# Full-body powered exoskeleton for heavy handling trials

## Who and why
- The research workshop of a heavy-equipment plant. One person there must lift and place parts that now need two people or a crane.
- The wearer steers; the suit carries the load to the floor.

## Load and motion
- 32 kg in each hand, 64 kg in all, from hanging arms to arms straight out in front
- 32 kg in one hand while standing on either leg
- Grips bars and lugs up to 30 mm thick
- Squats with the load: hips to 90°, knees to 100°
- Walks at 5 km/h with the load

## Wearer
- Waist 830 to 970 mm, thigh girth 440 to 520 mm
- Hip to knee 440 to 470 mm, knee to ankle 385 to 420 mm, set by a technician
- Issue boots, 300 × 110 mm

## Size and mass
- At most 85 kg without the wearer
- At most 1,950 mm high with arms down, to pass the workshop door
- Hangs empty from the workshop hoist

## Supply
- An existing floor unit gives ISO VG 46 oil at 20.7 MPa, up to 25 L/min, and 24 V DC, up to 5 A. It has relief and dump valves.
- Its hoses end in ISO 16028 flat-face couplings, size 6.3 for pressure and 10 for return.

## Safety
- If power fails, the suit keeps its posture and its load.
- The wearer can get out without help.

## Environment and service
- Indoors: metal dust, oily floors
- Repaired in-house with hand tools; wearing parts from stock

## Volume and cost
- Five suits a year
- Build cost at most €180,000 a suit; tooling at most €5,000 in all

---

## What 32 kg in each hand does to a body

One hand's load is 314 N. I place it 720 mm from the shoulder, so a straight arm asks 314 × 0.72 = 226 N·m, and the arm's own weight adds about 25. From the elbow the lever is 481 mm: 151 N·m plus the forearm.

In a squat, 64 kg of load and about 60 kg of suit hang above the knees, 1,216 N in all. The centre of mass must stay over the feet, about 0.2 m behind the knee axis, so each knee needs some 122 N·m. Rising 0.4 m in 2 s takes 1,216 × 0.4 / 2 = 243 W.

On one leg with 32 kg in the far hand, the load hangs 0.70 m from the standing hip's abduction axis: 220 N·m. The empty suit adds an estimated 93.

## Oil or motors

The floor unit offers 24 V × 5 A = 120 W, half of what standing up takes. Electric joints would need a battery inside the 85 kg. The oil supply gives 20.7 MPa × 25 L/min = 8.6 kW, so oil does the work and the 24 V runs only valves, sensors and electronics.

The joints could be vane motors or cylinders on levers. A vane motor with two 20 mm vanes gives 199 N·m, so a 457 N·m knee would need vanes 46 mm wide. With end walls and bearings they would fill the 66 mm between the fork's cheeks. Vanes also leak, which spoils a locked joint. Cylinders win everywhere but at the arm's swing, whose axis runs along the upper arm and leaves no room for a lever. There I buy a vane actuator: 169 N·m rated and 188 at its peak, against about 160, an estimate to be firmed up before ordering.

## Which axes get a drive

Each side has twelve axes, eight of them driven: hip abduction, hip flexion, knee, three at the shoulder, elbow and gripper. Hip rotation is upright, so weight has no moment about it; springs centre it. The three ankle axes follow the wearer. Driving them would add six valves and cylinders to the cost, and the wearer balances the suit anyway.

The leg frames stand outside the wearer's legs, 530 mm apart. The foot's middle therefore lies 123 mm inboard of the ankle, and the sole has an outrigger that brings tread under the roll axis. Without it, each step would tip the passive ankle over.

## Cylinders and levers

Hip, knee and shoulder share one barrel: bore 25, rod 12, lever 45 mm. It pushes with 491 mm² × 20.7 MPa = 10.2 kN, or 457 N·m with the lever square. The ends of travel decide:

- **Knee at 110°:** the effective lever falls to 25 mm, 254 N·m against 122.
- **Hip at 100°:** 21 mm, 217 N·m. Both arms straight out ask 628 N × 0.45 m / 2 = 141 of each hip.
- **Shoulder at 100°:** 26 mm, 266 N·m against about 245. Seal and valve losses could take that 8%; they must be measured, and the lever lengthened if they do.

Elbow and hip abduction have the same bore and rod in slimmer barrels. The elbow at 115° keeps 21 mm, 214 N·m against an estimated 165. Bore 22 pushes with 7.9 kN and would give 167, a margin that seal friction can take. Hip abduction has 433 N·m at the weaker end of its range, against 313; bore 22 would give 335. The shoulder's abduction and the gripper do use bore 22.

Taken as a bare 12 mm rod over its full 270 mm, the leg cylinder would buckle at 28 kN, 2.8 times its thrust. Barrel and valve manifold are one milled 7075 block, which saves pipes. At its wider mouth the wall is 4 mm: 20.7 × 13 / 4 = 67 MPa. The slimmer barrels have 3 mm there: 90 MPa.

A normally closed holding valve sits under every servo valve, so losing the 24 V locks the joint.

## Frame, forks and shafts

The structure is 7075-T6, because steel of the same section weighs nearly three times as much. In the back, two 5 mm plates stand 122 mm apart with ribs between them. A single milled box would turn most of a large billet into chips. The plates are laser-cut and tapped in a jig, which serves the cost aim.

Most loaded hinges are a tongue in a fork, on two tapered roller bearings with a spacer tube and shims. The 32004 bearing holds 27 kN static against 8.5 kN. Elbows take spherical plain bearings; ankles take ball bearings, with bushes for their rotation. Sealing rings keep dust out of the tapered rollers.

The shoulder shaft is the exception in material. At 457 N·m a 25 mm shaft sees 149 MPa of shear, and the edge of a cross hole about four times that. That is more than 7075 can bear, so it is 42CrMo4 hardened to 40 HRC, then ground. The upper arm hangs on a 30 mm aluminium spigot at about 82 MPa, and about 160 in the radius at its root.

Thigh and shank lengthen by index holes 15 mm apart: the thigh from 435 to 480 mm, the shank from 372 to 432.

## Gripper

A fixed L-shaped jaw reaches under the load, and a ram closes on it from above through urethane domes. The opening and the stroke are both 38 mm. Pressure there is held to 3 MPa: 1.14 kN. At a friction of 0.4 the two domes hold 912 N, nearly three times the load, when the jaw cannot hook under it. An oily part needs at least 314 / 2,280 = 0.14, still to be measured.

## Covers for five suits a year

Injection moulds for some fifty covers would break the tooling limit many times over. Most covers are nylon powder prints, which need no tools and allow deep screw wells and thin skins. The back shell's flanks and skirts are printed in ASA filament. Only the back pad needs a mould, a simple two-part one for foam.

## Hoses, leads and bought parts

Two hoses arch from the back over each shoulder, loop outboard and reach the forearm; two more cross each hip. A bus cable feeds each limb's board, which drives two valves and reads the sensors near it. Four boards in the back serve the shoulders and the hips' abduction. Valves, bearings, seals, load cells, encoders, buckles and boot bindings are bought.

## Building and servicing it

The back frame comes first and hangs from its lifting eye. Then each side follows in turn: hip, thigh, shank and foot, each cylinder pinned as its joint closes, and the arm. Hoses and leads that run inside the covers go in before them. The shoulders' abduction cylinders and the arms' outer hose loops come after the yokes' covers, and the harness is last. Covers come off with M4 screws, and most cylinder pins are held by clips. The shoulders' holding valves lie deep in the pack, so a pull knob behind each shoulder releases them.

## Check against the brief

- **32 kg a hand, arms straight out:** to be tested. The shoulder uses an estimated 251 N·m / 31.5 mm = 8.0 of 10.2 kN, and 9.4 at 100°. The elbow, fully bent, uses 7.8 of 10.2. The elbow also keeps a bend of 10°, so the arm is never quite straight. Is that straight enough for your work?
- **32 kg in one hand on one leg:** to be tested. With the load 0.70 m from the standing hip's axis it takes 313 of the 433 N·m. Missed with the arm spread wide: at 70° the load hangs 1.12 m out and asks at least 314 × 1.12 + 93 = 445 N·m. On one leg the computer would have to keep a loaded hand within those 0.70 m, a limit still to be programmed. Would that suit your work? If not, the abduction's lever or bore must grow.
- **30 mm grip:** met, 38 mm.
- **Squat:** met, 100° at the hip and 110° at the knee, with 217 N·m against 141 and 254 against 122.
- **5 km/h loaded:** to be tested. Hip flexion and knees alone take 23 of the 25 L/min at full speed. Each leg's 3.5 mm hose bore then carries oil at 20 m/s and loses about 2 MPa a metre. The hips' abduction adds 2 × 491 mm² × 60 mm/s = 3.5 L/min, more than is left. A loaded stride's flow and pressure must be worked out, and the hoses widened to suit.
- **Waist and thigh girth:** met, 750 to 1,080 and 400 to 580 mm.
- **Leg lengths:** the metal covers the range, but shells, hoses and leads are made for 450 and 402 mm. Other settings are missed. Hoses and leads must be cut for 480 and 432 mm, with room shown for their slack at 435 and 372 mm, and the shells' fit worked out at both ends.
- **Boots:** to be tested. The binding's soft walls stand 108 mm apart, so they must give 1 mm a side.
- **85 kg:** met on paper. The link-by-link budget is 64 kg, but the pieces add up to about 74, so the budget is overrun.
- **1,950 mm:** met, 1,745 over the hose loops, and about 1,815 with the legs straight and at their longest setting.
- **Hoist:** met, by an M10 eye, rated 230 kg, and shackle.
- **Supply:** met for couplings and current, with both coupling sizes and 82 W / 24 V = 3.4 A. The flow is open, as for walking.
- **Steering:** force sensors in the hand grips and soles are drawn; the control program isn't shown, and must be written and tried.
- **Power failure:** missed. The cylinders lock, but the swing's vanes may creep. The ankles stay free, so the wearer must still keep the balance. The swing needs a toothed lock that a spring shuts, good for over 160 N·m; room for it beside the actuator is still to be found. The ankles' flexion and roll need locks that the wearer sets by a hand pull once both soles are flat, because one that shut in mid-step would hold a lifted foot askew. All this must stay within the 11 kg and 1.6 A left.
- **Getting out unaided:** by buckles, hook tape and ratchets; to be tested in a locked squat.
- **Dust and oil:** sealed tapered rollers and nitrile treads; to be tested in use.
- **Service:** met, except for the bearings, whose puller isn't drawn yet. They are stock sizes but pressed in, which common hand tools can't undo, so a hand-turned screw puller that also draws new rings into their seats must come with the suits. Its hardest pull is a shoulder shaft out of its two inner rings. They grip it with about 29 MPa, and at a friction of 0.15 that holds 2 × 0.15 × 29 × π × 25 × 15 = 10 kN. An M12 screw pulls that with 0.2 × 10 kN × 12 mm = 24 N·m. The shoulder valves need the back shell off.
- **Cost and tooling:** not costed. Shared barrels, laser-cut plates, printed covers and passive ankles serve them, but both totals must be worked out before the first order.

The model that follows has no locks for the swing and the ankles, no bearing puller, and no hoses, leads or shells for other leg lengths. These must be built, and tried together with the 25 mm bores of elbow and hip abduction and the computer's limit, before the suit is released to a wearer.

design.py (build123d, millimetres) builds the pieces and their assembly, and ends with product, the parts list, where each made piece names the folder of its shop programs. Part 1 of 7:

FILE: design.py
"""Full-body hydraulic exoskeleton: 24 axes, sixteen of them driven at 20.7 MPa, tethered to a floor power unit.

x is the wearer's left, -y is forward. A link's frame has its origin on its upper axis, x outward and z up the link;
pieces are drawn for the left side.
"""

import math
from collections import defaultdict, namedtuple
from contextlib import contextmanager
from functools import cache

from build123d import *


# ---------------------------------------------------------------- skeleton
PELVIS_X, PELVIS_Y = 95, 195  # hip abduction axis, and the middle of its fork
HIP_LINK, HIP_ARM, THIGH, SHANK = 170, 220, 450, 402
ANKLE_DROP, ROLL_HEIGHT = 78, 62
SHOULDER_X, SHOULDER_Y, SHOULDER_Z = 344, 242, 1418
UPPER_ARM, FOREARM = 238, 282

# The stance, and each axis's range from the upright, straight-limbed zero
POSE = {"hip abduction": 1, "hip rotation": 0, "hip": 4, "knee": 16, "ankle rotation": 0, "ankle": 12, "ankle roll": 1,
        "shoulder": 24, "shoulder abduction": 23, "arm swing": 0, "elbow": 27}
RANGE = {"hip abduction": (-15, 20), "hip rotation": (-20, 20), "hip": (-20, 100), "knee": (0, 110),
         "ankle rotation": (-15, 15), "ankle": (-45, 45), "ankle roll": (-20, 20),
         "shoulder": (-20, 100), "shoulder abduction": (0, 70), "arm swing": (-30, 30), "elbow": (10, 115)}
OVERRUN = 3.5  # a piston bottoms about 1.5 past its axis's range; the stop pin, this far past it, only catches an unpinned limb


def sin(degrees):
    return math.sin(math.radians(degrees))


def cos(degrees):
    return math.cos(math.radians(degrees))


def both_sides(half):
    """A symmetric list of corners from those of its right half."""
    return [*half, *[(-c[0], *c[1:]) for c in reversed(half)]]


LEG_DROP = THIGH * cos(POSE["hip"]) + SHANK * cos(POSE["ankle"]) + ANKLE_DROP
PELVIS_Z = ROLL_HEIGHT + LEG_DROP * cos(POSE["hip abduction"]) - HIP_LINK * sin(POSE["hip abduction"])

# ---------------------------------------------------------------- hinges: a tongue on two bearings in a fork
# width: the inner ring's; cup: the outer ring's; seat: from the inner ring's outer face to the outer ring's shoulder; tube: the spacer between the inner rings;
# shield: the sheet of a Nilos ring; shims: a pack of DIN 988 rings, chosen in steps of 0.05 until the pair runs without end play
Hinge = namedtuple("Hinge", "name bearing bore outside width cup seat ring waist tube collar half radius flange stop shield shims")
LARGE = Hinge("Large", "32004", 20, 42, 15, 12, 15, 29, 36, 24, 26, 32, 32, 62, 26.5, 0.3, 0.5)  # tapered rollers back to back, 27 kN static against 8.5 kN
WIDE = LARGE._replace(name="Wide", half=42)
SMALL = Hinge("Small", "6003", 17, 35, 10, 10, 10, 23, 30, 21, 22, 22, 28, 54, 22.5, 0, 0)  # the ankles, which have no drive
ELBOW = SMALL._replace(name="Elbow", bearing="GE17", outside=30, width=14, seat=12, ring=21, waist=26)  # spherical plain, 56 kN static against 5 kN
MAIN = LARGE._replace(name="Main", bearing="32005", bore=25, outside=47, cup=11.5, ring=32, waist=41, collar=31, shims=0.5)
SHIM_D = {LARGE.bore: 28, MAIN.bore: 35}  # the rings' widths ask for 0.4 to 1.2 in a hinge, and 0.2 to 0.6 on each side of a shoulder's lever
TUBE_SEAL, TUBE_SEAL_AT, TUBE_SEAL_BACK = (32, 4), 17, 29  # where the rod eye's slot opens the bore, at hip and knee, lip seals run on the tube
SIDE_GAP, CHEEK, FLANGE, FLANGE_RIM = 1, 10, 8, 4
AXLE_TIP, AXLE_THREAD, CAP_WEB, TIP_GAP, TUBE_PLAY = 6, 14, 5, 0.5, 0.2
STOP_PIN, STOP_LENGTH, STOP_SLOT, STOP_DEPTH = 6, 20, 6.2, 5.5
LEAD, PLAY, PUSH, GRIP = 0.4, 0.04, 0.02, 0.02  # lead-in; clearance off a shaft; an axle's in its bearings; interference of a ring or dowel in its seat
MAGNET_D, MAGNET_H, MAGNET_CUP = 6, 3, (14, 9)
ENCODER_PILOT = (10, 3)  # the encoder's nose runs in this recess over the magnet, so its cap only keeps it from turning
KEY_DOWEL, KEY_LENGTH = 8, 20  # two of these take the torque at each bolted flange

# Swivels: a spigot in two flanged bushes, under a wave spring and a retainer
Swivel = namedtuple("Swivel", "spigot root bush flange rim length stop bushes wave")
ANKLE_SWIVEL = Swivel(25, 0, 28, 35, 1.5, 16.5, 23, "Flanged bush", "Wave spring")
HOUSING, WAVE_GAP, RETAINER_D, RETAINER_T, SWIVEL_PIN = 38, 1.5, 35, 4, 16

# The arm's swing: a hollow-shaft actuator with two vanes, 20 wide from radius 19 to 29, carries the upper arm by its spigot
VANES, VANE_WIDE, VANE_HUB, VANE_TIP = 2, 20, 19, 29
SWING_CASE, SWING_PAD, SWING_PILOT, SWING_SCREWS, SWING_PORT_X = (38, 35, 39), 48, (44, 3), (31, 19), 29  # case: half width, half depth, height
ARM_SPIGOT, ARM_ROOT_R, ARM_SQUARE = (30, 42), 2, (24, 14)  # 32 kg at reach: 82 MPa, 160 in the root's radius; the square takes the torque
SQUARE_PLAY = 0.06  # a close fit, since the swing's torque reverses; the round spigot alone centres the arm

# Extension springs between grooved posts
POST_D, POST_GROOVE, POST_RISE, POST_HEIGHT, POST_THREAD = 6, 3.5, 9, 17, 7
SPRING_PLANE = LARGE.half + SIDE_GAP - POST_RISE
FIN = SPRING_PLANE - POST_RISE
Spring = namedtuple("Spring", "wire outer coils free")
CENTRING = Spring(1.4, 11, 30, 63)
INNER_ROLL, OUTER_ROLL = Spring(2, 12, 24, 66), Spring(2, 12, 26, 70)  # 117 and 83 N: the difference carries the footbed's 2 N m
ANKLE_SPRING = Spring(1.8, 12, 30, 72)  # shortest in the stance, so it levels a lifted foot from either side
POST_SPAN, ANKLE_SPAN = 78, 88

# ---------------------------------------------------------------- hydraulics, 20.7 MPa (3000 psi)
BAR, PAYLOAD = 207, 32  # kg in each gripper
# A stub behind the piston (tail) and one before it (collar) shorten the barrel's stroke to that of the axis.
Cylinder_ = namedtuple("Cylinder_", "name piston bore mouth gland rod stud stroke closed back tail collar bar")
LEG_RAM = Cylinder_("Leg", "Leg", 25, 26, 28, 12, 10, 84, 191, 17, 2.7, 2.2, BAR)  # hips and shoulders
KNEE_RAM = LEG_RAM._replace(piston="Knee", tail=4.7, collar=4.2)
ARM_RAM = LEG_RAM._replace(name="Arm", piston="Arm", stud=8, stroke=68, closed=185, back=16, tail=1.8, collar=1.9)  # the elbow: fully bent, it asks 7.8 of 10.2 kN
GRIP_RAM = Cylinder_("Arm", "Grip", 22, 23, 25, 10, 8, 38, None, 15, 0, 0, 30)  # 1.1 kN: friction holds three times 32 kg
# The hip's abduction: 10.2 kN x 45 give 457 N m; standing on one leg asks 93 empty, 155 with full load and 315 with 32 kg in the far hand alone
SHORT_RAM = ARM_RAM._replace(piston="Abduction", stroke=32, closed=139, tail=1.2, collar=1.5)
# The shoulder's abduction: 7.9 kN give 275 N m at the ends of the range and 345 in its middle; 32 kg on the arm spread to 70 degrees ask 236
SPREAD_RAM = GRIP_RAM._replace(piston="Spread", stroke=53, closed=160, tail=0.6, collar=0.6, bar=BAR)
MOUTH_DEPTH, SEAL_LEAD, PALM_FEED = 25, 30, 5.9  # the rod side's feed opens into the wider mouth, so that no seal crosses it
EYE_R, EYE_WIDE, EYE_BUSH, PIN = 12, 20, 12, 10
LONG_PIN, LONG_EYE_R = 14, 13  # across the elbow's fork: 430 MPa at the cylinder's full thrust
CLIPS = {PIN: (8, 1), LONG_PIN: (10, 1.2)}  # DIN 6799: groove and thickness
BODY_START, BORE_START, PISTON, GLAND, GLAND_RIM = 14, 21, 16, 22, 3
GLAND_THREAD, GLAND_PITCH, STUD = 9, 1.5, 12
GLAND_SEAL, ROD_SEAL, WIPER_AT, SPANNER_HOLE = -17, -10, -0.35, (3.2, 2)
CELL_LENGTH, CELL_D, ROD_FLATS = 40, 18, (1.5, 6)  # the rod's spanner flats: below its shoulder, and wide
CORD, GROOVE_WIDE, GROOVE_DEEP = 2, 2.65, 1.7  # the gland's static O-ring, squeezed 15%
# Grooves (depth, width) for 40 MPa seals: a PTFE glide ring to ISO 7425-1 between two guide bands, a stepped rod seal to ISO 7425-2, and a wiper
PISTON_GROOVE, BAND_GROOVE, ROD_GROOVE, WIPER_GROOVE = (3.75, 3.2), (1.55, 2.5), (2.5, 2.2), (2.4, 3.7)
PISTON_GAP, BAND_AT, WIPER_LIP = 0.15, 4.35, 0.75
BODY_HALF, BODY_STEP, VALVE_FACE, VALVE_SET_BACK, SIDE_PORT_SET_BACK = 22, -8, -35, 65, 23
PORT, PORT_DEPTH, PORT_PAIR, SUPPLY_Y, WORK_Y, DRILLING = 8, 7, 10, -19, -25, 3.8  # ports M8 x 1, a spanner's jaw apart
FEED, EXPANDER, EXPANDER_GRIP = 4.2, (5, 5.5), 0.04  # each feed is shut by an expander plug, set on a shoulder in the 6.5 wall over its gallery
BLOCK_UNDER_VALVE, GALLERY_RIB = 18, 10  # past the valve, the block is cut back to a rib round its one gallery
VALVE_PORT, VALVE_SCREWS, VALVE_PIN = 6.1, (13.1, 11.9), (-7.1, 7.1, 2.5)  # ISO 10372 size 01; the pin lets a valve on one way round only
LOCK_T, LOCK_COIL, VALVE_BASE, VALVE_HEIGHT = 18, (20, 26), 10, 26
HOSE_END, SWIVEL_END, ELBOW_RISE, ELBOW_REACH = 40, 78, 7, 28
CLEVIS_GAP, CLEVIS_HALF, CLEVIS_BASE, CLEVIS_DEEP, CLEVIS_SCREW = 10.5, 20, (16, 36), 16, 9
CLEVIS_DOWEL, DOWEL_DEEP, PIN_WAY = 22, 10, 16  # PIN_WAY: the hole in a side plate through which a clevis pin is drawn
SPACER = SMALL.half + SIDE_GAP - CLEVIS_GAP

# Each drive: lever radius, where the lever points, and the anchor (y, z) of the cylinder
LEVER, ELBOW_LEVER = 45, 40
HIP_PIN = (-LEVER * sin(128), -LEVER * cos(128))
KNEE_PIN = (LEVER * sin(147), LEVER * cos(147))
ELBOW_PIN = (ELBOW_LEVER * sin(38), -UPPER_ARM - ELBOW_LEVER * cos(38))
SHAFT_CLOCK, SHOULDER_LEVER_ANGLE = 45, 38  # from the hanging arm: the flange's screws, and the lever
SHOULDER_PIN = (LEVER * sin(SHAFT_CLOCK - SHOULDER_LEVER_ANGLE), -LEVER * cos(SHAFT_CLOCK - SHOULDER_LEVER_ANGLE))
HIP_ANCHOR, KNEE_ANCHOR, ELBOW_ANCHOR, SHOULDER_ANCHOR = (-20, -234), (38, 232), (40, -214), (0, -236.5)
ABDUCTION_ANCHOR, ABDUCTION_BACK = (PELVIS_X - LEVER, 153), 10  # (x, z) on the spine; the cylinder hangs this far behind the middle of the fork

# ---------------------------------------------------------------- back frame and pelvis
PLATE, BACK_Y, RIB_HALF = 5, 176, 61
REAR_Y = SHOULDER_Y + RIB_HALF
RIB, RIB_X, RAM_X = 14, (52, 132), 92
RIB_SCREWS = (22, -190)
RIB_EDGE = [(RIB_HALF, 34, 4), (RIB_HALF, -202, 8), (18, -272, 8)]
RIB_WINDOW = [(52, -30, 10), (52, -172, 10), (44, -181, 6), (44, -210, 10), (18, -248, 8)]
SPINE_HALF, SPINE_WALL = 29, 12
SPINE_TOP, SPINE_SLOT, SPINE_SLOTS = 215, 24, ((-22, 36), (168, 200))  # the two struts between them are solid
SPINE_EDGE = [(162, -42, 6), (228, -42, 6), (228, 70, 14), (REAR_Y, 135, 6), (REAR_Y, SPINE_TOP, 6), (181, SPINE_TOP, 6), (181, 85, 20), (162, 58, 10)]
EAR_BACK, EAR_TOP, EAR_BOTTOM = PELVIS_Y + ABDUCTION_BACK + CLEVIS_HALF, ABDUCTION_ANCHOR[1] + EYE_R, ABDUCTION_ANCHOR[1] - EYE_R
SPINE_WINDOWS = ([(174, -30, 10), (216, -30, 10), (216, 58, 10), (184, 58, 10), (174, 48, 10)],
                 [(193, 72, 10), (214, 72, 10), (291, 140, 10), (291, 203, 10), (193, 203, 10),
                  (193, EAR_TOP, 10), (EAR_BACK, EAR_TOP), (EAR_BACK, EAR_BOTTOM), (193, EAR_BOTTOM, 10)])
SPINE_SCREWS, PELVIS_SCREWS, PELVIS_DOWELS = ((20, 155), (20, 188)), ((20, -16), (20, 30)), (-32, 46)
BRIDGE_Z, BRIDGE_T, BRIDGE_SCREW_X = 1492, 18, 20
EYE_AT, EYE_BOSS, SHACKLE_AT, SHACKLE = -26, (28, 34), 43, (8, 16, 50)  # the shackle's bar, inner width and inner length
FRAME_EDGE = [(104, 1115, 10), (141, 1215, 10), (141, 1478, 10), (95, 1508, 6)]
BACK_WINDOWS = [(62, 1250, 122, 1406), (12, 1206, 40, 1314), (12, 1346, 40, 1446), (40, 1156, 90, 1210), (64, 1456, 120, 1478)]
REAR_WINDOWS = [(56, 1234, 124, 1334), (56, 1462, 92, 1492), (54, 1356, 102, 1428), (54, 1164, 96, 1206), (8, 1226, 38, 1340), (8, 1352, 30, 1484)]
PELVIS_CORNER, PELVIS_RECESS = (49, 47), (-30, -26, 30, 40)
MANIFOLD, MANIFOLD_Z, MANIFOLD_ROW, SPOT_FACE = (200, 46, 34), 1198, 10, 1
MANIFOLD_SCREWS, ARM_PORT_X, RAM_PORT_X, LEG_PORT_X, PELVIS_PORT_X, INLET_X = (42, 11), 14, (75, 55), 65, 85, 20
# Stems bring the couplings out below the shell, to the hand; they differ in size and gender, so the tether goes on one way only
STEM, STEM_GUIDE_Z, STEM_GUIDE_T, STEM_GUIDE_WEB = (18, 88), 1134, 20, 13
COUPLING_LENGTH, PRESSURE_COUPLING, RETURN_COUPLING = 80, (25, 36), (30, 12)  # the sleeve's diameter, and where it starts
COMPUTER, COMPUTER_AT, COMPUTER_SCREWS = (90, 36, 96), (76, 1400), 54
POWER_BOARD, POWER_AT, POWER_HOLES = (96, 56), (-80, 1432), (37, 23)
JOINT_BOARD, JOINT_HOLES, BOARD_T, STANDOFF, PACK_BOARD_AT = (30, 84), 38, 1.6, 5, (-78, 1366)
SOCKET_TOP = 4.3
JOINT_SOCKETS = {f"{use} {row}": (x, y) for use, x in (("bus", -26), ("sensor", -13), ("angle", 0), ("force", 13), ("valve", 26)) for row, y in ((1, -11), (2, 11))}
POWER_SOCKETS = {"left arm": (-26, 23), "right arm": (24, 23), "computer": (-10, 23), "stop": (6.5, 23),
                 "left leg": (-26, -23), "shoulders": (-12, -23), "pelvis": (24, -23), "inlet": (5.5, -23)}
PELVIS_BOARD_AT = (56.5, -138)  # (y, z) on the outside of the right outer rib; each outer rib's front rail has the board of that side's abduction and swing
IMU, IMU_SCREWS, SOCKET_AT = (36, 36, 22), 23, (48, 1140)

WALL, SKIN, SEAM, RIM, BOSS, BOSS_FLOOR = 3, 2, 0.4, 14, 12, 3
# Back shell and its humps: rows of z, front y, front crease x, the side's front (x, y) and rear (x, y), rear corner (x, y)
PACK_ROWS = [(1095, 166, 112, 142, 200, 170, 345, 136, 382), (1200, 162, 154, 182, 195, 203, 360, 162, 403), (1290, 153, 182, 202, 190, 212, 364, 169, 409),
             (1370, 137, 196, 211, 182, 214, 364, 171, 410), (1484, 108, 188, 206, 170, 211, 356, 169, 402)]
HUMP_ROWS = [PACK_ROWS[-1], (1556, 104, 166, 182, 165, 186, 344, 152, 384), (1616, 111, 126, 135, 158, 139, 318, 116, 348)]
PACK_VALLEY = [(-30, 1514), (57, 1514, 4), (57, 1560, 4), (132, 1620), (132, 1660), (-30, 1660)]
PACK_ARCH = [(-30, 1060), (124, 1060), (127, 1468, 30), (92, 1497, 30), (-30, 1497)]
PACK_CREASE_Z, PACK_SPLIT_Z, COLLAR_TAB = PACK_ROWS[-1][0], 1321, (118, 1427)  # a hump reaches down behind the pad to its screws
PACK_MIDDLE, MIDDLE_SCREWS = 17, ((0, 1362), (0, 1456))
PACK_CHEEK, PACK_CHEEK_X, PACK_SIDE_SEAM = (200, 1322, 306, 1478), 217, 1  # the flat round each shoulder's barrel, and the row that has a seam
PACK_HATCH, PACK_SLOT = (-10, 176, 96, 356), (-10, 198, 40, 352)
FRONT_SCREWS, REAR_SCREWS = ((50, 1468), (105, 1440), (105, 1414), (30, 1330), (105, 1240), (70, 1140)), ((104, 1484), (134, 1346), (133, 1256), (94, 1150))
# The shoulders' holding valves lie deep in the back: a Bowden pull leads from each one's release to a knob behind the hood
RELEASE_AT, RELEASE_GUIDE, RELEASE_BUSH, RELEASE_STROKE = (150, 412, 1358), (12, 13), 14, 6
COIL_TAIL = 45  # the pendant on the coiled lead is the stop switch
PENDANT, PENDANT_AT, COIL_OUTLET, GROMMET = (30, 38, 92), (202, 250, 1150), (183, 178, 1562), (8, 8)
COIL_SPINE, COIL_R, COIL_PITCH = [(207, 166, 1536), (226, 174, 1440), (227, 190, 1340), (214, 228, 1240)], 9.5, 11

# Harness
PAD_Y, PAD_SCREWS, PAD_FLOOR, PAD_DRAFT = BACK_Y - SKIN, ((0, 1462), (0, 1330), (0, 1230)), 5, 2
PAD_ROWS = [(1086, 54, 9, 8), (1104, 88, 12, 9), (1140, 110, 25, 10), (1200, 119, 35, 10), (1290, 120, 42, 9), (1370, 119, 34, 14), (1425, 116, 26, 25),
            (1466, 109, 26, 26), (1494, 84, 24, 24)]  # z, half width, depth of the bolsters and of the channel
CLAMP_T, WASHER = 3, (6.6, 22, 2)
SHORT_STUD, LONG_STUD, STUD_FLATS, STUD_HOLE = 25, 35, 10, 12.5  # every strap is anchored in the frame's metal, through pad and shells
PAD_FACE = BACK_Y - SHORT_STUD
YOKE_EDGE = [(-78, 1482, 6), (-86, 1428, 4), (86, 1428, 4), (78, 1482, 6)]
CLAMP_EDGE = [(-30, 1490, 3), (-28, 1462, 4), (-14, 1446, 6), (14, 1446, 6), (28, 1462, 4), (30, 1490, 3)]
STRAP_AT, STRAP_SPLAY, STRAP_WIDE, STRAP_T, STRAP_FOAM, WEB_WIDE, WEB_T = (46, 1448), 9, 74, 5, 8, 45, 2
STRAP_PATH = [(0, 0), (0, -32, 22), (130, -92, 60), (196, -228, 100), (196, -284)]
STRAP_CURL = (70, 36, 68)  # below its path a strap curves outward: radius, angle, and the straight end
SIDE_STUD, SIDE_SPLAY, SIDE_DROP, ADJUSTER_BAR, ADJUSTER_T, SIDE_TAIL = (101, 1168), 32, 118, (20, -8), 3, 125  # the side straps let out 100 each
# In every buckle and adjuster the webbing turns round a sliding wedge, and its own pull pinches its tail to 1.5 against a fixed bar
TURN_GAP, TAIL_GAP, BUCKLE_BAR, LOCK_SLIDE, LOCK_RAIL = 6, 0.5, 20, 3, 3
WEB_EYE = [(0, 0, WEB_T), (0, TURN_GAP, WEB_T), (5, TURN_GAP, WEB_T), (5 + TURN_GAP - TAIL_GAP, TAIL_GAP, 2 * WEB_T)]
LOCK_WEDGE, LOCK_ANVIL = [(9, 0, 0.6), (9, 2, 0.6), *WEB_EYE[2::-1]], [(9.6, 3.5, 0.6), (14, 3.5, 1), (14, 9, 2), (6.4, 9, 0.6), (6.4, 6.7, 0.6)]
BELT_AT, BELT_SAG, BELT_WIDE, BELT_HALF, BELT_DEEP = (BACK_Y - 23, 1118), 21, 38, 110, 220  # drawn in to 750; its two tails let it out to 1080
BELT_ROUND = [(BUCKLE_BAR, -BELT_DEEP), (62, -BELT_DEEP, 62), (BELT_HALF, -168, 56), (BELT_HALF, -56, 110), (76, 0, 32)]
BELT_TAIL_END, BELT_POST_X, BELT_POST_HALF, BELT_POST_SCREWS, BELT_POST_FACE, BELT_THREAD = -90, 45, 10, (1132, 1145), (-11, 16), 13.5
BELT_WINDOW = (1105, 1153)
CROTCH_AT, CROTCH_TILT, CROTCH_DROP = 118, 21, 213
CROTCH_PATH = [(BUCKLE_BAR, -CROTCH_DROP), (50, -CROTCH_DROP, 24), (BELT_HALF - WEB_T, -96, 150), (BELT_HALF - WEB_T, 10)]
TAIL_PATH = [(240, 2 - CROTCH_DROP), (164, -CROTCH_DROP - 36, 130), (92, -CROTCH_DROP - 36, 100), (44, -CROTCH_DROP - TAIL_GAP, 16)]
RING_BAR, RING_T, RING_HALF = 4.5, 4, 25
STRAP_FLAP = (46, 52)  # sewn on the webbing below the chest patch
KEEPER_PATH = both_sides([(-13, 0), (-2.6, 0, 2), (-2.6, RING_T + 0.2, 1)])
THIGH_LOOP = [(0, 32, 6), (-50, -12, 70), (-112, -140, 16), (-74, -148, 24), (0, -56, 90)]  # its ends lap on hook tape, for thighs of 400 to 580
THIGH_LOOP_WIDE, THIGH_STUD, THIGH_LOOP_SEAT, THIGH_LOOP_TILT, HOOK_TAPE = 80, (-2, 78), -72.5, 30, (80, 50, 2)
THIGH_PEGS = (-18, 18)  # beside the stud, they keep the loop square
STRIP_HOLES = {"Waist belt": [(s * BELT_POST_X, 0, 0) for s in (-1, 1)], "Thigh strap": [(0, 0, w) for w in (0, *THIGH_PEGS)]}

# ---------------------------------------------------------------- hip
LINK_HALF, LINK_FORK, LINK_SLOT, LINK_WINDOW, LINER_SCREWS = 24, 104, 111, (46, -20, 92, 20), ((84, 29), (84, -29))
TURN_POST_X, LINK_EAR, LINK_EYE_SLOT = 41, (35, 22), 27  # the hollow at the root of the lever's ears, and the floor of the slot between them
ARM_HALF, ARM_WINDOWS = 20, ((38, -24, 130, 24), (154, -24, 184, 24))
HIP_JUNCTION, HIP_COVER_SCREWS, HIP_LINER_SCREWS = (12, 153), ((-14, 62), (-14, 108)), ((44, 28), (84, -28))
HIP_SIDES = (-70, 78)
HIP_PLAN = [(-80, -70), (59, -70), (79, -14, 40), (79, 150, 80), (66, 262, 25), (20, 270, 10), (20, 228), (-80, 228)]
HIP_FLANK = [(-58, -24, 14), (-22, -50, 20), (200, -55, 30), (275, -36, 20), (275, 42, 20), (205, 57, 30), (30, 57, 60), (-58, 48, 16)]
HIP_ROUND, HIP_PLATE_SLOT = (7, 12), (-80, -80, -20, 24)  # the radii of the blocks' edges and of the outer one; the thigh plates swing up into the slots
HIP_LINER_EDGE = [(-52, -22, 10), (-20, -42, 14), (40, -36, 60), (130, -52, 10), (130, 46, 10), (36, 52, 60), (-52, 42, 12)]
HIP_INNER_END, HIP_SLOT, HIP_WEB, HIP_RECESS, HIP_HOSE_SLOT = 124, 29, 44, 64, (-6, 30, 28, 96)
PELVIS_LINER_EDGE = [(-62, -26, 26), (-42, -54, 20), (56, -62, 20), (108, -48, 8), (108, 44, 8), (30, 48, 40), (-62, 32, 28)]
PELVIS_LINER_Y, LINER, HIP_LINER_T, PELVIS_CUSHION = -54, 3, 6, (52, 15)  # the cushion's outer end, and its depth
PELVIS_WING = [(108, -85), (92, -73, 100), (79, PELVIS_LINER_Y, 10), (-70, PELVIS_LINER_Y)]  # it curves about the hip's rotation axis, behind the hip liner
SACRUM_EDGE, SACRUM_DEEP, SACRUM_SCREW = both_sides([(60, -56, 10), (60, 56, 10)]), 7, (49, -40)

# ---------------------------------------------------------------- leg
THIGH_PLATE = [(0, 0, 32), (-27, -54, -16), (-22, -130, 14), (-24, -266, 14), (14, -266, 12), (20, -110, 10)]
KNEE_PLATE = [(0, 0, 32), (52, 120, -13), (46, 225, 10), (47, 266, 10), (12, 318, 12), (-12, 168, -12), (-16, 120, 14)]
INDEX = 15  # shells, hoses and leads are made for the setting drawn
LAP_Y, LAP_SCREWS, LAP_HOLES = 12, (-165, -210, -255), range(180, 316, INDEX)  # the thigh sets 15 shorter to 30 longer
THIGH_BOSSES, KNEE_BOSSES = ((-12, -118), (-12, -206)), ((-6, 104), (20, 128))
TIE_Y, TIE_Z, TIE, TIE_SCREWS = -15, 92, (10, 96), 28
SHIN_HALF, SHIN_SLOT = 20, (2, -64)
SHIN_EDGE = [(0, 0, 32), (-12, -254, 8), (2, -254, 8), (30, -86, -18), (*KNEE_PIN, 13)]
SHIN_HOLES, CALF_SCREWS, SHIN_Y = range(-250, -144, INDEX), (-175, -220), -5  # the shank sets 30 each way
SHIN_BOSSES, KNEE_CAP_SCREWS = ((-8, -122), (-19, -107)), (-86, -100)
CALF_T, ANKLE_HORN = 6, 34
CALF_POST = ((ANKLE_HORN + ANKLE_SPAN) * sin(POSE["ankle"]), (ANKLE_HORN + ANKLE_SPAN) * cos(POSE["ankle"]) - SHANK)
CALF_EDGE = [(-10, -172, 12), (-25, -322, 8), (-25, -350.5, 8), (25, -350.5, 8), (37, -266, 8)]
CALF_WINDOW = [(2, -306, 9), (6, -254, 10)]
CALF_BOSSES = ((-18, -300), (37, -266))
THIGH_FACE, KNEE_FACE, CALF_FACE = WIDE.half + SIDE_GAP + CHEEK, LARGE.half + SIDE_GAP + CHEEK, SHIN_HALF + CALF_T
SWIVEL_SEAT, HOUSING_HALF, HOUSING_SCREWS = 42, 33, (24, 9)
HOUSING_Z = SWIVEL_SEAT + ANKLE_SWIVEL.rim - SHANK
CROSS_WEB, CROSS_HALF, ROLL_POST_X = (30, 48), (36, 39), 30
ENCODER_D, ENCODER_T, ENCODER_SCREWS, ENCODER_WEB, ENCODER_LEAD = 36, 7, 13, 6, 4
CAP_GAP = 1.5
SHAFT_CAP_SCREWS = (34, 46)

# Leg shells: rows of z, front y inboard, front crease (x, y), outer side (x, from y, to y), rear corner (x, y), rear y inboard
SEAT, LEG_LINER = [(-68, -150), (-68, 40, 150), (-92, 160)], 2.5  # where liner and shell meet, in plan
THIGH_ROWS = [(-55, -51, 40, -51, 66, -36, 46, 50, 62, 62), (-203, -92, 32, -88, 71, -36, 52, 50, 70, 70),
              (-254, -107, 12, -107, 72, -38, 52, 50, 70, 70), (-335, -96, 10, -96, 70, -42, 50, 50, 70, 70)]
THIGH_FLANK = [(-125, -72), (-12, -80, 20), (42, -72, 5), (50, -110, 30), (50, -194, 25), (-26, -248, 60), (-80, -322, 6), (-125, -322)]
# Outboard, the thigh's shell ends higher and the knee's starts lower: a deep V opens between them, over the knee shell's sloping ledge
THIGH_OUTER = [*THIGH_FLANK[:4], (50, -188, 25), (-23, -240, 60), (-74, -310, 6), (-125, -310)]
THIGH_NOTCH = (-41, -200, 38, -40)
# Seams down the shells' fronts (x, from z, to z), key holes in their outer corners (y, z), and the liners' holes for the wearer's pads
THIGH_SEAM, KNEE_SEAM, SEAM_GROOVE = (4, -325, -202), (3, 28, 95), (1, 1)
THIGH_KEY_HOLE, KNEE_KEY_HOLE, SHIN_KEY_HOLE, KEY_HOLE = (-90, -270), (-58, 88), (-24, -212), 8
THIGH_PAD_HOLES, KNEE_PAD_HOLES = ((-19, -162), (4, -162)), ((37, 162), (-23, 138), (2, 138))
SHIN_PAD_HOLES, CALF_PAD_HOLES = [(y, z) for y in (-11, 10) for z in (-141, -172)], ((28, -298), (22, -324), (16, -350))
KNEE_SLOTS = ((-23, 4), 94, 131)
KNEE_ROWS = [(355, -60, 30, -60, 62, -40, 56, 40, 70, 70), (200, -90, 38, -90, 67, -40, 64, 26, 148, 152),
             (96, -89, 40, -89, 66, -42, 50, 26, 129, 133), (20, -58, 38, -60, 60, -38, 40, 26, 100, 100)]
# Behind the knee, this edge and the calf shell's stay 30 apart in the deepest squat, so that they can't nip the wearer
KNEE_FLANK = [(-110, 29), (-52, 29, 5), (-30, 52, 20), (27, 63, 10), (140, 206, 8), (56, 342, 3), (56, 236, 25), (-32, 172, 50), (-58, 122, 16), (-110, 70)]
KNEE_OUTER = [*KNEE_FLANK[:6], (56, 212, 25), (-36, 145, 20), (-42, 134, 16), (-110, 66)]
KNEE_LEAN = 14  # the knee's shell and liner and the calf's liner lean back by this; as pieces they stand upright
SHIN_ROWS = [(-12, -45, 0, -45, 59, -34, 30, 45, 50, 50), (-110, -74, -1, -73, 68, -55, 36, 50, 56, 56),
             (-195, -89, -3, -87, 69, -69, 36, 50, 56, 56), (-290, -71, -3, -71, 65, -58, 30, 48, 50, 50)]
SHIN_FLANK = [(-110, -274), (-56, -282, 6), (-28, -240, 50), (28, -172, 20), (26, -90, 30), (14, -42, 6), (-26, -36, 10), (-40, -21, 4), (-110, -20)]
SHIN_VENTS, CALF_VENT = (-110, -214), (8, -355, 48, -352)
SHIN_DROP, SHIN_DROP_X = [(-6, -56, 22), (-4, -166, 10)], 73
CALF_ROWS = [(-90, -60, 30, -60, 62, -44, 40, 30, 66, 66), (-275, -74, 38, -72, 66, -54, 52, 14, 134, 142),
             (-324, -68, 40, -66, 65, -50, 43, 14, 119, 125), (-400, -42, 38, -38, 57, -28, 30, 14, 84, 90)]
CALF_LEDGE = [(-20, -262, 30), (-38, -303, 5), (-58, -310, 5), (-90, -350)]  # the notch under the shin's shell, and the cuff's bevelled ledge
CALF_FLANK = [(-90, -378), (-36, -378, 5), (-26, -362, 6), (52, -362, 8), (74, -372, 8), (132, -275, 10), (70, -152, 40), (51, -113, 11), (33, -116, 5),
              (35, -198, 25), *CALF_LEDGE]
CALF_LINER_EDGE = [*CALF_FLANK[:4], (80, -374, 10), (146, -280, 30), (116, -180, 160), (68, -104, 22), (32, -96, 9), *CALF_FLANK[9:]]

# ---------------------------------------------------------------- foot
TREAD, SOLE, SKIRT, FOOTBED = 5, 8, 11, 8
SOLE_TOP = TREAD + SOLE - ROLL_HEIGHT
SKIRT_FREE, SKIRT_GAP = 15, 82
FOOT_AT, TOE_OUT = (-123, -24), 3
FOOT_EDGE = [(18, -128, 42), (10, -40, 51), (6, 130, 42), (-6, 130, 42), (-10, -40, 51), (-18, -128, 42)]
OUTRIGGER = [(-19, -79, -40), (47, -29, 10), (47, 29, 10), (-37, 79, -40)]  # it runs into the sole in two wide hollows
SOLE_WINDOWS = [(-40, -104, 40, -52), (-40, -30, 40, 20), (-35, 42, 35, 110), (-34, -158, 34, -130)]
SOLE_SIDE_HOLES, SOLE_SIDE_HOLE, SOLE_SIDE_FLOOR = (-66, -2, 42, 94), 4, -45  # blind, in the inboard edge
CONVERTER, CONVERTER_Y, CONVERTER_SCREWS = (30, 20, 8), 31, 19  # reads the four cells' bridges
OUTRIGGER_WINDOW = (-58, -17, 42, 17)
FOOTBED_POCKETS, FOOTBED_SKIN = [(6, -102, 48, -46), (6, -41, 46, 22), (6, 27, 41, 108), (2, -158, 38, -133)], 2
FOOT_CELLS, CELL_PAD = ((-28, -118), (28, -118), (-20, 124), (20, 124)), 24
BINDING_SCREWS, BRACKET_SCREWS, GUARD_SCREWS = ((0, -84), (0, -24)), (16, 28), ((50, -28), (50, 0), (50, 28))
GUARD_ARCH = [(-48, -32), (58, -32), (58, 2, 5), (4, 30, 70), (-48, -2, 5)]
GUARD_LONG, GUARD_END, GUARD_SIDE = 84, 14, 14
# A bought binding for a boot of 300 x 110, drawn empty: its soft wings lean in under the straps
BINDING_HALF, BINDING_WALL, BINDING_BASE = 58, 4, 4
BINDING_PLAN = both_sides([(34, -162, 26), (BINDING_HALF, -128, 30), (BINDING_HALF, 52, 8)])
BINDING_ARCHES = {"Instep strap": (26, 96), "Ankle strap": (42, 112)}  # heights of the knee and of the apex
BINDING_WINGS = {"Instep strap": [(-136, 0), (-58, 0), (-78, 48, 30), (-84, 100), (-114, 100), (-118, 50, 40)],
                 "Ankle strap": [(-62, 0), (34, 0), (16, 44, 30), (0, 78, 8), (-26, 74, 8), (-34, 40, 30)]}
BINDING_WINDOWS = ([(-122, 9, 4), (-72, 9, 4), (-97, 62, 7)], [(-44, 9, 4), (20, 9, 4), (-8, 52, 9)])
BINDING_STRAPS = {"Instep strap": [(-84, 8), (-64, 8), (-88, 110), (-110, 110)], "Ankle strap": [(-16, 50), (4, 54), (-34, 140), (-54, 136)]}
HEEL_POST, HEEL_STRAP = [(34, 0), (48, 0), (66, 92, 4), (48, 96, 4)], (50, 80, 54, 18)  # the strap's y, height, reach and width
RATCHET_Y, RATCHET_DOWN = {"Instep strap": -91, "Ankle strap": -26}, 24

# ---------------------------------------------------------------- arm
YOKE_FACE, SHAFT_FLANGE, SHAFT_PILOT, SHAFT_SCREWS = -64, (64, 8), (26, 5), 24
SHAFT_BORE = (22, 138)
SHAFT_END = RIB_X[0] - RIB / 2
RIB_SEAT = 12
SHAFT_SEAT = RIB_X[1] - RIB / 2 + RIB_SEAT - MAIN.shield - SHAFT_END
LEVER_HALF = SHAFT_END + SHAFT_SEAT - MAIN.width - MAIN.shield - MAIN.shims - RAM_X
SHAFT_LENGTH = SHOULDER_X + YOKE_FACE - SHAFT_END
CROSS_PIN, CROSS_PIN_X, LEVER_HUB, YOKE_WINDOW = 8, 20.5, 22.5, (-42, -22, -25, 22)
# The outer cross pin stands out behind the lever, and meets a dowel in the outer rib before the lever can pass its dead centre
SHOULDER_STOP_R = 40
SHOULDER_STOP_ANGLE = SHAFT_CLOCK + RANGE["shoulder"][0] - OVERRUN - math.degrees(math.asin(CROSS_PIN / SHOULDER_STOP_R))
SHOULDER_STOP = (SHOULDER_STOP_R * cos(SHOULDER_STOP_ANGLE), -SHOULDER_STOP_R * sin(SHOULDER_STOP_ANGLE))
# The yoke carries a manifold: two galleries from the hose loops out to the forearm, tapped for the abduction and the swing
HEAD_HALF, HEAD_PORT_X, HEAD_GALLERY_Z, HEAD_TOP, HEAD_ENDS = 16, -46, 71, 84, (-74, 62)
HEAD_TAPS = {"spread": (14, -2), "swing": (46, 30)}  # x of the port in the front and in the rear gallery
HEAD_FOOT = [(YOKE_FACE, 20), (-30, 20), (-30, LARGE.radius), (-44, LARGE.radius, 9)]
HEAD_EDGE = [*HEAD_FOOT, (-44, 63, 10), (46, 63, 7), (46, 47, 4), (HEAD_ENDS[1], 47, 4), (HEAD_ENDS[1], HEAD_TOP), (HEAD_ENDS[0], HEAD_TOP),
             (HEAD_ENDS[0], 56, 8), (YOKE_FACE, 40, 10)]
# Behind it a mast anchors the abduction cylinder, which pushes an ear of the fork down
SPREAD_ANCHOR, SPREAD_Y, SPREAD_LEVER, SPREAD_CLOCK = (-106, 156), 61, 44, 170.5
SPREAD_PIN = (SPREAD_LEVER * cos(SPREAD_CLOCK), SPREAD_LEVER * sin(SPREAD_CLOCK))
MAST_Y, MAST_BRIDGE, EYE_ROOM, SPREAD_EAR = (2, 31), 26, 14, (-42, -14, 10)
SCALE_ARC, SCALE_Y, SCALE_T, READ_HEAD, READ_HEAD_SCREWS = (-10, 80), (18, 28), 1, (33.5, -13, 43, 13), (38, 9)  # the abduction's encoder
MAST_SLOPE = [(-58, HEAD_TOP), (SPREAD_ANCHOR[0] + EYE_R, 146, 20)]
MAST_EDGE = [*HEAD_FOOT, (-44, 56, 10), *MAST_SLOPE,
             (SPREAD_ANCHOR[0] + EYE_R, SPREAD_ANCHOR[1] + EYE_R, EYE_R), (SPREAD_ANCHOR[0] - EYE_R, SPREAD_ANCHOR[1] + EYE_R, EYE_R),
             (SPREAD_ANCHOR[0] - EYE_R, 146, 20), (HEAD_ENDS[0], 78, 8), *HEAD_EDGE[-2:]]
YOKE_COVER_EDGE = [(-85, 10), (-20, 10), (20, 10), (67, 10), (67, 108, 4), (48, 110, 4), (44, 126, 8), (22, 137, 10), (-78, 137, 6), (-85, 126, 6)]
YOKE_COVER_HALF, YOKE_COVER_SLOT, YOKE_BARREL, YOKE_SCREWS = 37, (-63, 87, -28, 150), ((-124, 43), (-102, 50)), ((54, 54), (-55, 58))
YOKE_COVER_HEM, REAR_YOKE_WINDOWS, BUS_NOTCH = 45, [(-10, 84.5, 54, 98), (-96, -14, -76, 14)], (-88, -26, -50, 10)
FORK_R, FORK_WEB, FORK_SCREWS, REAR_CAP_SCREWS = 43, (-50, -38), 37.5, (35, -40, -122)
ARM_SEAT = FORK_WEB[0] - SWING_CASE[2] - SIDE_GAP
CAP_R, CAP_FACE, CAP_BOTTOM, CAP_CHIN, CAP_DISC, CAP_SIDE = 56, 62, -94, -80, 46, -46
REAR_CAP_OPENINGS = ([(-70, -27), (-29, -27, 5), (-29, 4, 10), (33, 64), (-70, 64)],
                     both_sides([(21, -90, 3), (21, -81, 3), (39, -81, 4), (39, -51, 4), (12, -51, 3), (12, -18, 4)]))
ARM_COLLAR, ARM_RIB, ARM_ROOT, ARM_SLOT, ARM_CROSS = (32, -100), 4, -172, -183, 24
ARM_EDGE = [(0, -UPPER_ARM, 28), (*ELBOW_PIN, LONG_EYE_R), (84, -196, -60), (20, -96, 4), (-24, -96, 4), (-18, -174, 10), (-53, -204, -30)]
ARM_SHOULDER, ARM_WINDOW = [(ARM_RIB, ARM_ROOT, 12), (33, ARM_ROOT - 3, 16), (33, ARM_ROOT - 22)], [(-9, -198, 6), (10, -198, 6)]
ARM_COVER_ROWS = [(-100.5, 38, -35, 44), (-124, 37, -35, 51), (-150, 34, -34, 32), (-171, 31, -33, 30)]  # z, half width, front, rear
ARM_COVER_SCREWS = (-118, -152)
FORE_NECK, FORE_WEB, FORE_FLANGE, WRIST_SCREWS = -58, (2, 10, 18), (32, 12), 17.7
FORE_TEE = (14, 8, 22)  # the rib's foot, which shows between the covers: half width, depth, length
FORE_WINDOWS = ((-22, -134, -4, -76), (-23, -200, -5, -170))  # the rib is solid behind the cylinder's anchor
FORE_COVER_ROWS = [(-62, 25, -32, 14), (-125, 31, -34, 26), (-160, 40, -35, 52), (-225, 41, -35, 56), (-267, 41, -34, 48)]
FORE_SCOOP, FORE_SCOOP_DEEP, FORE_KEY_HOLE = [(-14, -55), (-14, -150, 160), (22, -234, 30), (30, -275), (90, -275), (90, -55)], 0.8, ((-4, -226), 5)
FORE_CUT_BACK = [(7, -55), (12.5, -90), (16, -112), (19, -125), (44, -160), (90, -160), (90, -55)]  # the covers end before they turn in behind the rod
FORE_COVER_SCREWS, FORE_BOARD_AT, FORE_JUNCTION, ELBOW_CAP_SCREWS = (-96, -250), (-14, -196), (34, -192), (-38, -50)
JUNCTION, JUNCTION_SCREWS = (22, 36, 40), 12.5
FORE_PAD, ELBOW_GRIP = 74, 2 * (SMALL.half + SIDE_GAP + CHEEK)
BRACKET_T, BRACKET_FOOT, BRACKET_BOLTS = 8, (8, -226, 26, -194), ((14, -208), (14, -220))

# Gripper, from the wrist flange; the hand grip is inboard of it
WRIST_SENSOR, SENSOR_SCREWS = (62, 16), 23
PALM_TOP = -FOREARM - WRIST_SENSOR[1]
PALM_FLOOR = PALM_TOP - 5
PALM_END = PALM_FLOOR - PISTON - GRIP_RAM.stroke - GLAND
PALM_X, PALM_HALF, PALM_VALVE, PALM_PAIR, JAW_SCREWS = (-27, 66), 27, (42, PALM_END + 30), 8, (11, (-322, -369))
JAW_HALF, JAW_FACE, JAW_BACK = 18, -522, -546
JAW_EDGE = [(66, -312), (66, -384, 8), (50, -400, 20), (44, JAW_FACE, 6), (-23, JAW_FACE, 2), (-23, JAW_BACK, 2), (66, JAW_BACK, 8), (86, -400, 40), (84, -312, 4)]
JAW_POCKET = [(56, -402, 6), (48, -530, 5), (62, -530, 5), (81, -402, 6)]
HOLDER, HOLDER_HOLE, CUP, DOME_R, RAM_DOME, JAW_DOME, GRIP_ROD_OUT = (28, 21), (4, 5), (50, 20), 25, 34, 21, 6
GRIP_Z, GRIP_SENSOR, GRIP_FRAME = -355, (38, 13), (-136, -68, 80, 10, 10)  # frame: reach, top, bottom, bar, half width
GRIP_X, GRIP_SCREWS, GRIP_PILOT, GRIP_DOWEL = -114, 12, (12, 3), (4, 9)  # screws, pilot and dowel clock sensor and joystick
GRIP_FACE = PALM_X[0] - GRIP_SENSOR[1]
GRIP_LENGTH = GRIP_FRAME[2] - GRIP_FRAME[1] - 2 * GRIP_FRAME[3]
BUTTON_AT = (0, -30, GRIP_LENGTH - 26)


# ================================================================ sketches and features
X, Y, Z = Vector(1, 0, 0), Vector(0, 1, 0), Vector(0, 0, 1)
CUT, KEEP = Mode.SUBTRACT, Mode.INTERSECT
PITCH = {3: 0.5, 4: 0.7, 5: 0.8, 6: 1, 8: 1.25, 10: 1.5, 12: 1.5, 14: 1.5}
CLEAR = {3: 3.4, 4: 4.5, 5: 5.5, 6: 6.6, 8: 9}
HEAD = {3: 5.5, 4: 7, 5: 8.5, 6: 10, 8: 13}


def rounded(before, corner, after):
    """Start, middle and end of the arc in a corner (u, v, radius)."""
    p, r = Vector(corner[:2]), corner[2] if len(corner) > 2 else 0
    if not r:
        return p, None, p
    a, b = (Vector(before[:2]) - p).normalized(), (Vector(after[:2]) - p).normalized()
    half = a.get_angle(b) / 2
    run = r * cos(half) / sin(half)
    return p + a * run, p + (a + b).normalized() * (r / sin(half) - r), p + b * run


def face_of(arcs):
    edges = []
    for (start, middle, end), following in zip(arcs, arcs[1:] + arcs[:1]):
        if middle is not None:
            edges.append(Edge.make_three_point_arc(start, middle, end))
        if (following[0] - end).length > 1e-6:
            edges.append(Edge.make_line(end, following[0]))
    return Face(Wire(edges))


def outline(corners):
    """A sketch through corners (u, v) or (u, v, radius)."""
    return face_of([rounded(corners[k - 1], c, corners[(k + 1) % len(corners)]) for k, c in enumerate(corners)])


def belt(circles):
    """A sketch drawn anticlockwise round circles (u, v, radius); a negative radius is a hollow."""
    headings = [math.degrees(math.atan2(b[1] - a[1], b[0] - a[0]) - math.asin((b[2] - a[2]) / math.dist(a[:2], b[:2])))
                for a, b in zip(circles, circles[1:] + circles[:1])]
    arcs = []
    for k, (u, v, r) in enumerate(circles):
        turn = (headings[k] - headings[k - 1]) % 360 - 360 * (r < 0)
        arcs.append([Vector(u + r * sin(a), v - r * cos(a)) for a in (headings[k - 1], headings[k - 1] + turn / 2, headings[k])])
    return face_of(arcs)


def blended(a, b, radius):
    """Two sketches as one, with a radius where their edges cross."""
    own = [v.center() for v in [*a.vertices(), *b.vertices()]]
    both = (a + b).face()
    return both.fillet_2d(radius, [v for v in both.vertices() if min((v.center() - p).length for p in own) > 0.001])


def panel(u0, v0, u1, v1, radius=0):
    return outline([(u0, v0, radius), (u1, v0, radius), (u1, v1, radius), (u0, v1, radius)])


def disc(d, u=0, v=0):
    return Pos(u, v) * Face(Wire.make_circle(d / 2))


def hexagon(flats):
    return outline([(flats / 2 / cos(30) * cos(a), flats / 2 / cos(30) * sin(a)) for a in range(0, 360, 60)])


def shifted(corners, distance, closed=True):
    """Corners moved to the left of their run: inward, on an anticlockwise outline."""
    moved = []
    for k, c in enumerate(corners):
        p = Vector(c[:2])
        a = (p - Vector(corners[k - 1][:2])).normalized() if closed or k else None
        b = (Vector(corners[(k + 1) % len(corners)][:2]) - p).normalized() if closed or k < len(corners) - 1 else a
        a = b if a is None else a
        p += Z.cross(a + b) * (distance / (1 + a.dot(b)))
        radius = max(c[2] - distance * math.copysign(1, a.cross(b).Z), 0.5) if len(c) > 2 and c[2] else 0
        moved.append((p.X, p.Y, radius))
    return moved


def band(path, thickness):
    """The section of a strip that lies to the left of a path."""
    return outline([*path, *reversed(shifted(path, thickness, closed=False))])


def stop_slot(radius, start, end):
    """The arc in which a stop pin runs; it meets the ends at the angles given."""
    slack = math.degrees((STOP_SLOT - STOP_PIN) / 2 / radius)
    start, end, r = min(start, end) + slack, max(start, end) - slack, STOP_SLOT / 2

    def at(angle, out, on=0):
        return Vector((radius + out) * cos(angle) - on * sin(angle), (radius + out) * sin(angle) + on * cos(angle))

    middle = (start + end) / 2
    return face_of([(at(start, r), at(middle, r), at(end, r)), (at(end, r), at(end, 0, r), at(end, -r)),
                    (at(end, -r), at(middle, -r), at(start, -r)), (at(start, -r), at(start, 0, -r), at(start, r))])


def across(sketch, x0, x1, mode=Mode.ADD):
    """Extrudes a side view (y, z) from x0 to x1."""
    extrude(Plane.YZ.offset(x0) * sketch, x1 - x0, dir=X, mode=mode)


def through(sketch, y0, y1, mode=Mode.ADD):
    """Extrudes a front view (x, z) from y0 to y1."""
    extrude(Plane.XZ.offset(-y0) * sketch, y1 - y0, dir=Y, mode=mode)


def upright(sketch, z0, z1, mode=Mode.ADD):
    """Extrudes a plan (x, y) from z0 to z1."""
    extrude(Plane.XY.offset(z0) * sketch, z1 - z0, dir=Z, mode=mode)


def turned(profile, mode=Mode.ADD):
    """Revolves a profile of (diameter, z) about z."""
    revolve(Plane.XZ * outline([(c[0] / 2, *c[1:]) for c in profile]), Axis.Z, mode=mode)

def holes(places, way, *steps, lead=0):
    """Stepped holes, each step (diameter, depth), from each place along way."""
    profile, top = [(0, 0)], 0
    for d, depth in steps:
        profile += [(d / 2 + lead, 0), (d / 2, lead)] if lead and not top else [(d / 2, top)]
        profile.append((d / 2, top := depth))
    cutter = Solid.revolve(Plane.XZ * outline([*profile, (0, top)]), 360, Axis.Z)
    add([Plane(place, z_dir=way) * cutter for place in places], mode=CUT)


def tapped(places, way, m, depth, pitch=None, drilled=None):
    """Blind threads, with the tap drill three pitches deeper."""
    pitch = pitch or PITCH[m]
    holes(places, way, (m, depth), (round(m - pitch + 0.001, 1), drilled or depth + 3 * pitch))


def ports(places, way, drilled):
    tapped(places, way, PORT, PORT_DEPTH, 1, drilled)


def counterbored(places, way, m, sunk, depth):
    holes(places, way, (HEAD[m] + 1, sunk), (CLEAR[m], depth))


def signs(u, v):
    return [(a * u, b * v) for a in (-1, 1) for b in (-1, 1)]


def bearing_seats(hinge, centre, axis, sealed=False):
    """The tongue's bore: a seat in each face, and a shoulder for each outer ring; sealed, with a seat for a lip seal behind it."""
    d, wide = TUBE_SEAL
    waist = [(hinge.waist, TUBE_SEAL_AT), (d - GRIP, TUBE_SEAL_AT + wide), (TUBE_SEAL_BACK, hinge.half)] if sealed else [(hinge.waist, hinge.half)]
    for s in (-1, 1):
        holes([Vector(centre) + axis * (s * hinge.half)], axis * -s, (hinge.outside - GRIP, hinge.shield + hinge.seat), *waist, lead=LEAD)


def stop_slots(hinge, cut, sketch):
    for s in (-1, 1):
        cut(sketch, s * (hinge.half - STOP_DEPTH), s * hinge.half, CUT)


def cheek_holes(hinge, centre, axis, pin_way, inner, outer):
    """A fork cheek's seat for the axle's collar, and the hole of the stop pin."""
    face = Vector(centre) + axis * outer
    holes([face], -axis, (hinge.collar, outer - inner), lead=LEAD)
    holes([face + pin_way * hinge.stop], -axis, (STOP_PIN - GRIP, outer - inner))


def fork_holes(hinge, centre, axis, pin_way):
    for s in (-1, 1):
        cheek_holes(hinge, centre, axis * s, pin_way, hinge.half + SIDE_GAP, hinge.half + SIDE_GAP + CHEEK)


def mirrored(left, plane=Plane.YZ):
    with BuildPart() as p:
        mirror(left, plane)
    return p.part


# ================================================================ hinge, swivel and spring pieces
def flange_profile(h, seat):
    """A thin rim on the cheek, round a boss."""
    rim, boss = seat + FLANGE_RIM, h.collar + 2
    return [(h.flange - 2, seat), (h.flange, seat + 1), (h.flange, rim - 1), (h.flange - 2, rim), (boss + 4, rim), (boss, seat + FLANGE), (0, seat + FLANGE)]


def axle_profile(h):
    seat, tip = h.half + SIDE_GAP + CHEEK, TIP_GAP - h.half - AXLE_TIP
    collar, journal = h.collar - PLAY, h.bore - PUSH
    return [(0, tip), (journal - 2, tip), (journal, tip + 1), (journal, h.half), (collar - 1, h.half), (collar, h.half + 0.5), (collar, seat), *flange_profile(h, seat)]


def magnet_seat(face, way):
    holes([face], way, ENCODER_PILOT, (MAGNET_D + 0.1, ENCODER_PILOT[1] + MAGNET_H))


@cache
def make_axle(h):
    """Flanged axle, a push fit in its bearings; its head carries the encoder's magnet and is clocked by the stop pin."""
    top = axle_end(h)
    with BuildPart() as p:
        turned(axle_profile(h))
        tapped([(0, 0, TIP_GAP - h.half - AXLE_TIP)], Z, 8, AXLE_THREAD)
        magnet_seat((0, 0, top), -Z)
        holes([(h.stop, 0, top)], -Z, (STOP_PIN + 0.1, FLANGE))
    return p.part


def axle_cap_profile(h):
    seat, collar = SIDE_GAP + CHEEK, h.collar - PLAY
    return [(0, 0), (collar - 1, 0), (collar, 0.5), (collar, seat), *flange_profile(h, seat)]


@cache
def make_axle_cap(h):
    """Its screw clamps the inner rings and the tube between them against the axle's collar."""
    with BuildPart() as p:
        turned(axle_cap_profile(h))
        holes([(0, 0, 0)], Z, (h.bore, AXLE_TIP), lead=LEAD)
        counterbored([(0, 0, SIDE_GAP + CHEEK + FLANGE)], -Z, 8, FLANGE, FLANGE + CAP_WEB)
    return p.part


def tube_profile(h):
    half = h.half - h.shield - h.width
    return [(0, -half), (h.tube, -half), (h.tube, half - h.shims), (0, half - h.shims)]


@cache
def make_bearing_tube(h):
    """It takes the pull of the cap's screw; with the shims on its end it sets a tapered pair's clearance."""
    with BuildPart() as p:
        turned(tube_profile(h))
        holes([(0, 0, -h.half)], Z, (h.bore + TUBE_PLAY, 2 * h.half))
    return p.part


def pin_profile(grip, size):
    """Clevis pin, grooved for a DIN 6799 clip."""
    (floor, t), d, groove, head = CLIPS[size], size - PLAY, grip + 0.2, size + 4
    return [(0, 2), (head - 1, 2), (head, 1.5), (head, 0), (d, 0), (d, -groove), (floor, -groove), (floor, -groove - t - 0.1), (d, -groove - t - 0.1),
            (d, -groove - t - 1.6), (d - 1.4, -groove - t - 2.3), (0, -groove - t - 2.3)]


@cache
def make_pin(grip, size):
    with BuildPart() as p:
        turned(pin_profile(grip, size))
    return p.part


def spacer_profile():
    return [(0, 0), (LONG_PIN + 3, 0), (LONG_PIN + 3, SPACER), (0, SPACER)]


@cache
def make_eye_spacer():
    with BuildPart() as p:
        turned(spacer_profile())
        holes([(0, 0, 0)], Z, (LONG_PIN, SPACER))
    return p.part


def retainer_profile():
    return [(0, 0), (RETAINER_D, 0), (RETAINER_D, RETAINER_T - 1), (RETAINER_D - 2, RETAINER_T), (0, RETAINER_T)]


@cache
def make_retainer():
    with BuildPart() as p:
        turned(retainer_profile())
        holes([(0, 0, 0)], Z, (CLEAR[8], RETAINER_T))
    return p.part


def spigot_length(w):
    return HOUSING + 2 * w.rim + WAVE_GAP


def spigot(w, seat, pin_way):
    """A swivel's spigot on the face at z = seat, with the hole of its stop pin."""
    top, d = seat + spigot_length(w), w.spigot - PLAY
    turned([(0, seat - 1), (d + 3 * w.root + 1, seat - 1), (d + 3 * w.root + 1, seat), (d, seat, w.root), (d, top - LEAD), (d - 2 * LEAD, top), (0, top)])
    tapped([(0, 0, top)], -Z, 8, 18)
    holes([pin_way * w.stop + Z * seat], -Z, (STOP_PIN - GRIP, SWIVEL_PIN - w.rim - STOP_DEPTH + 0.5))
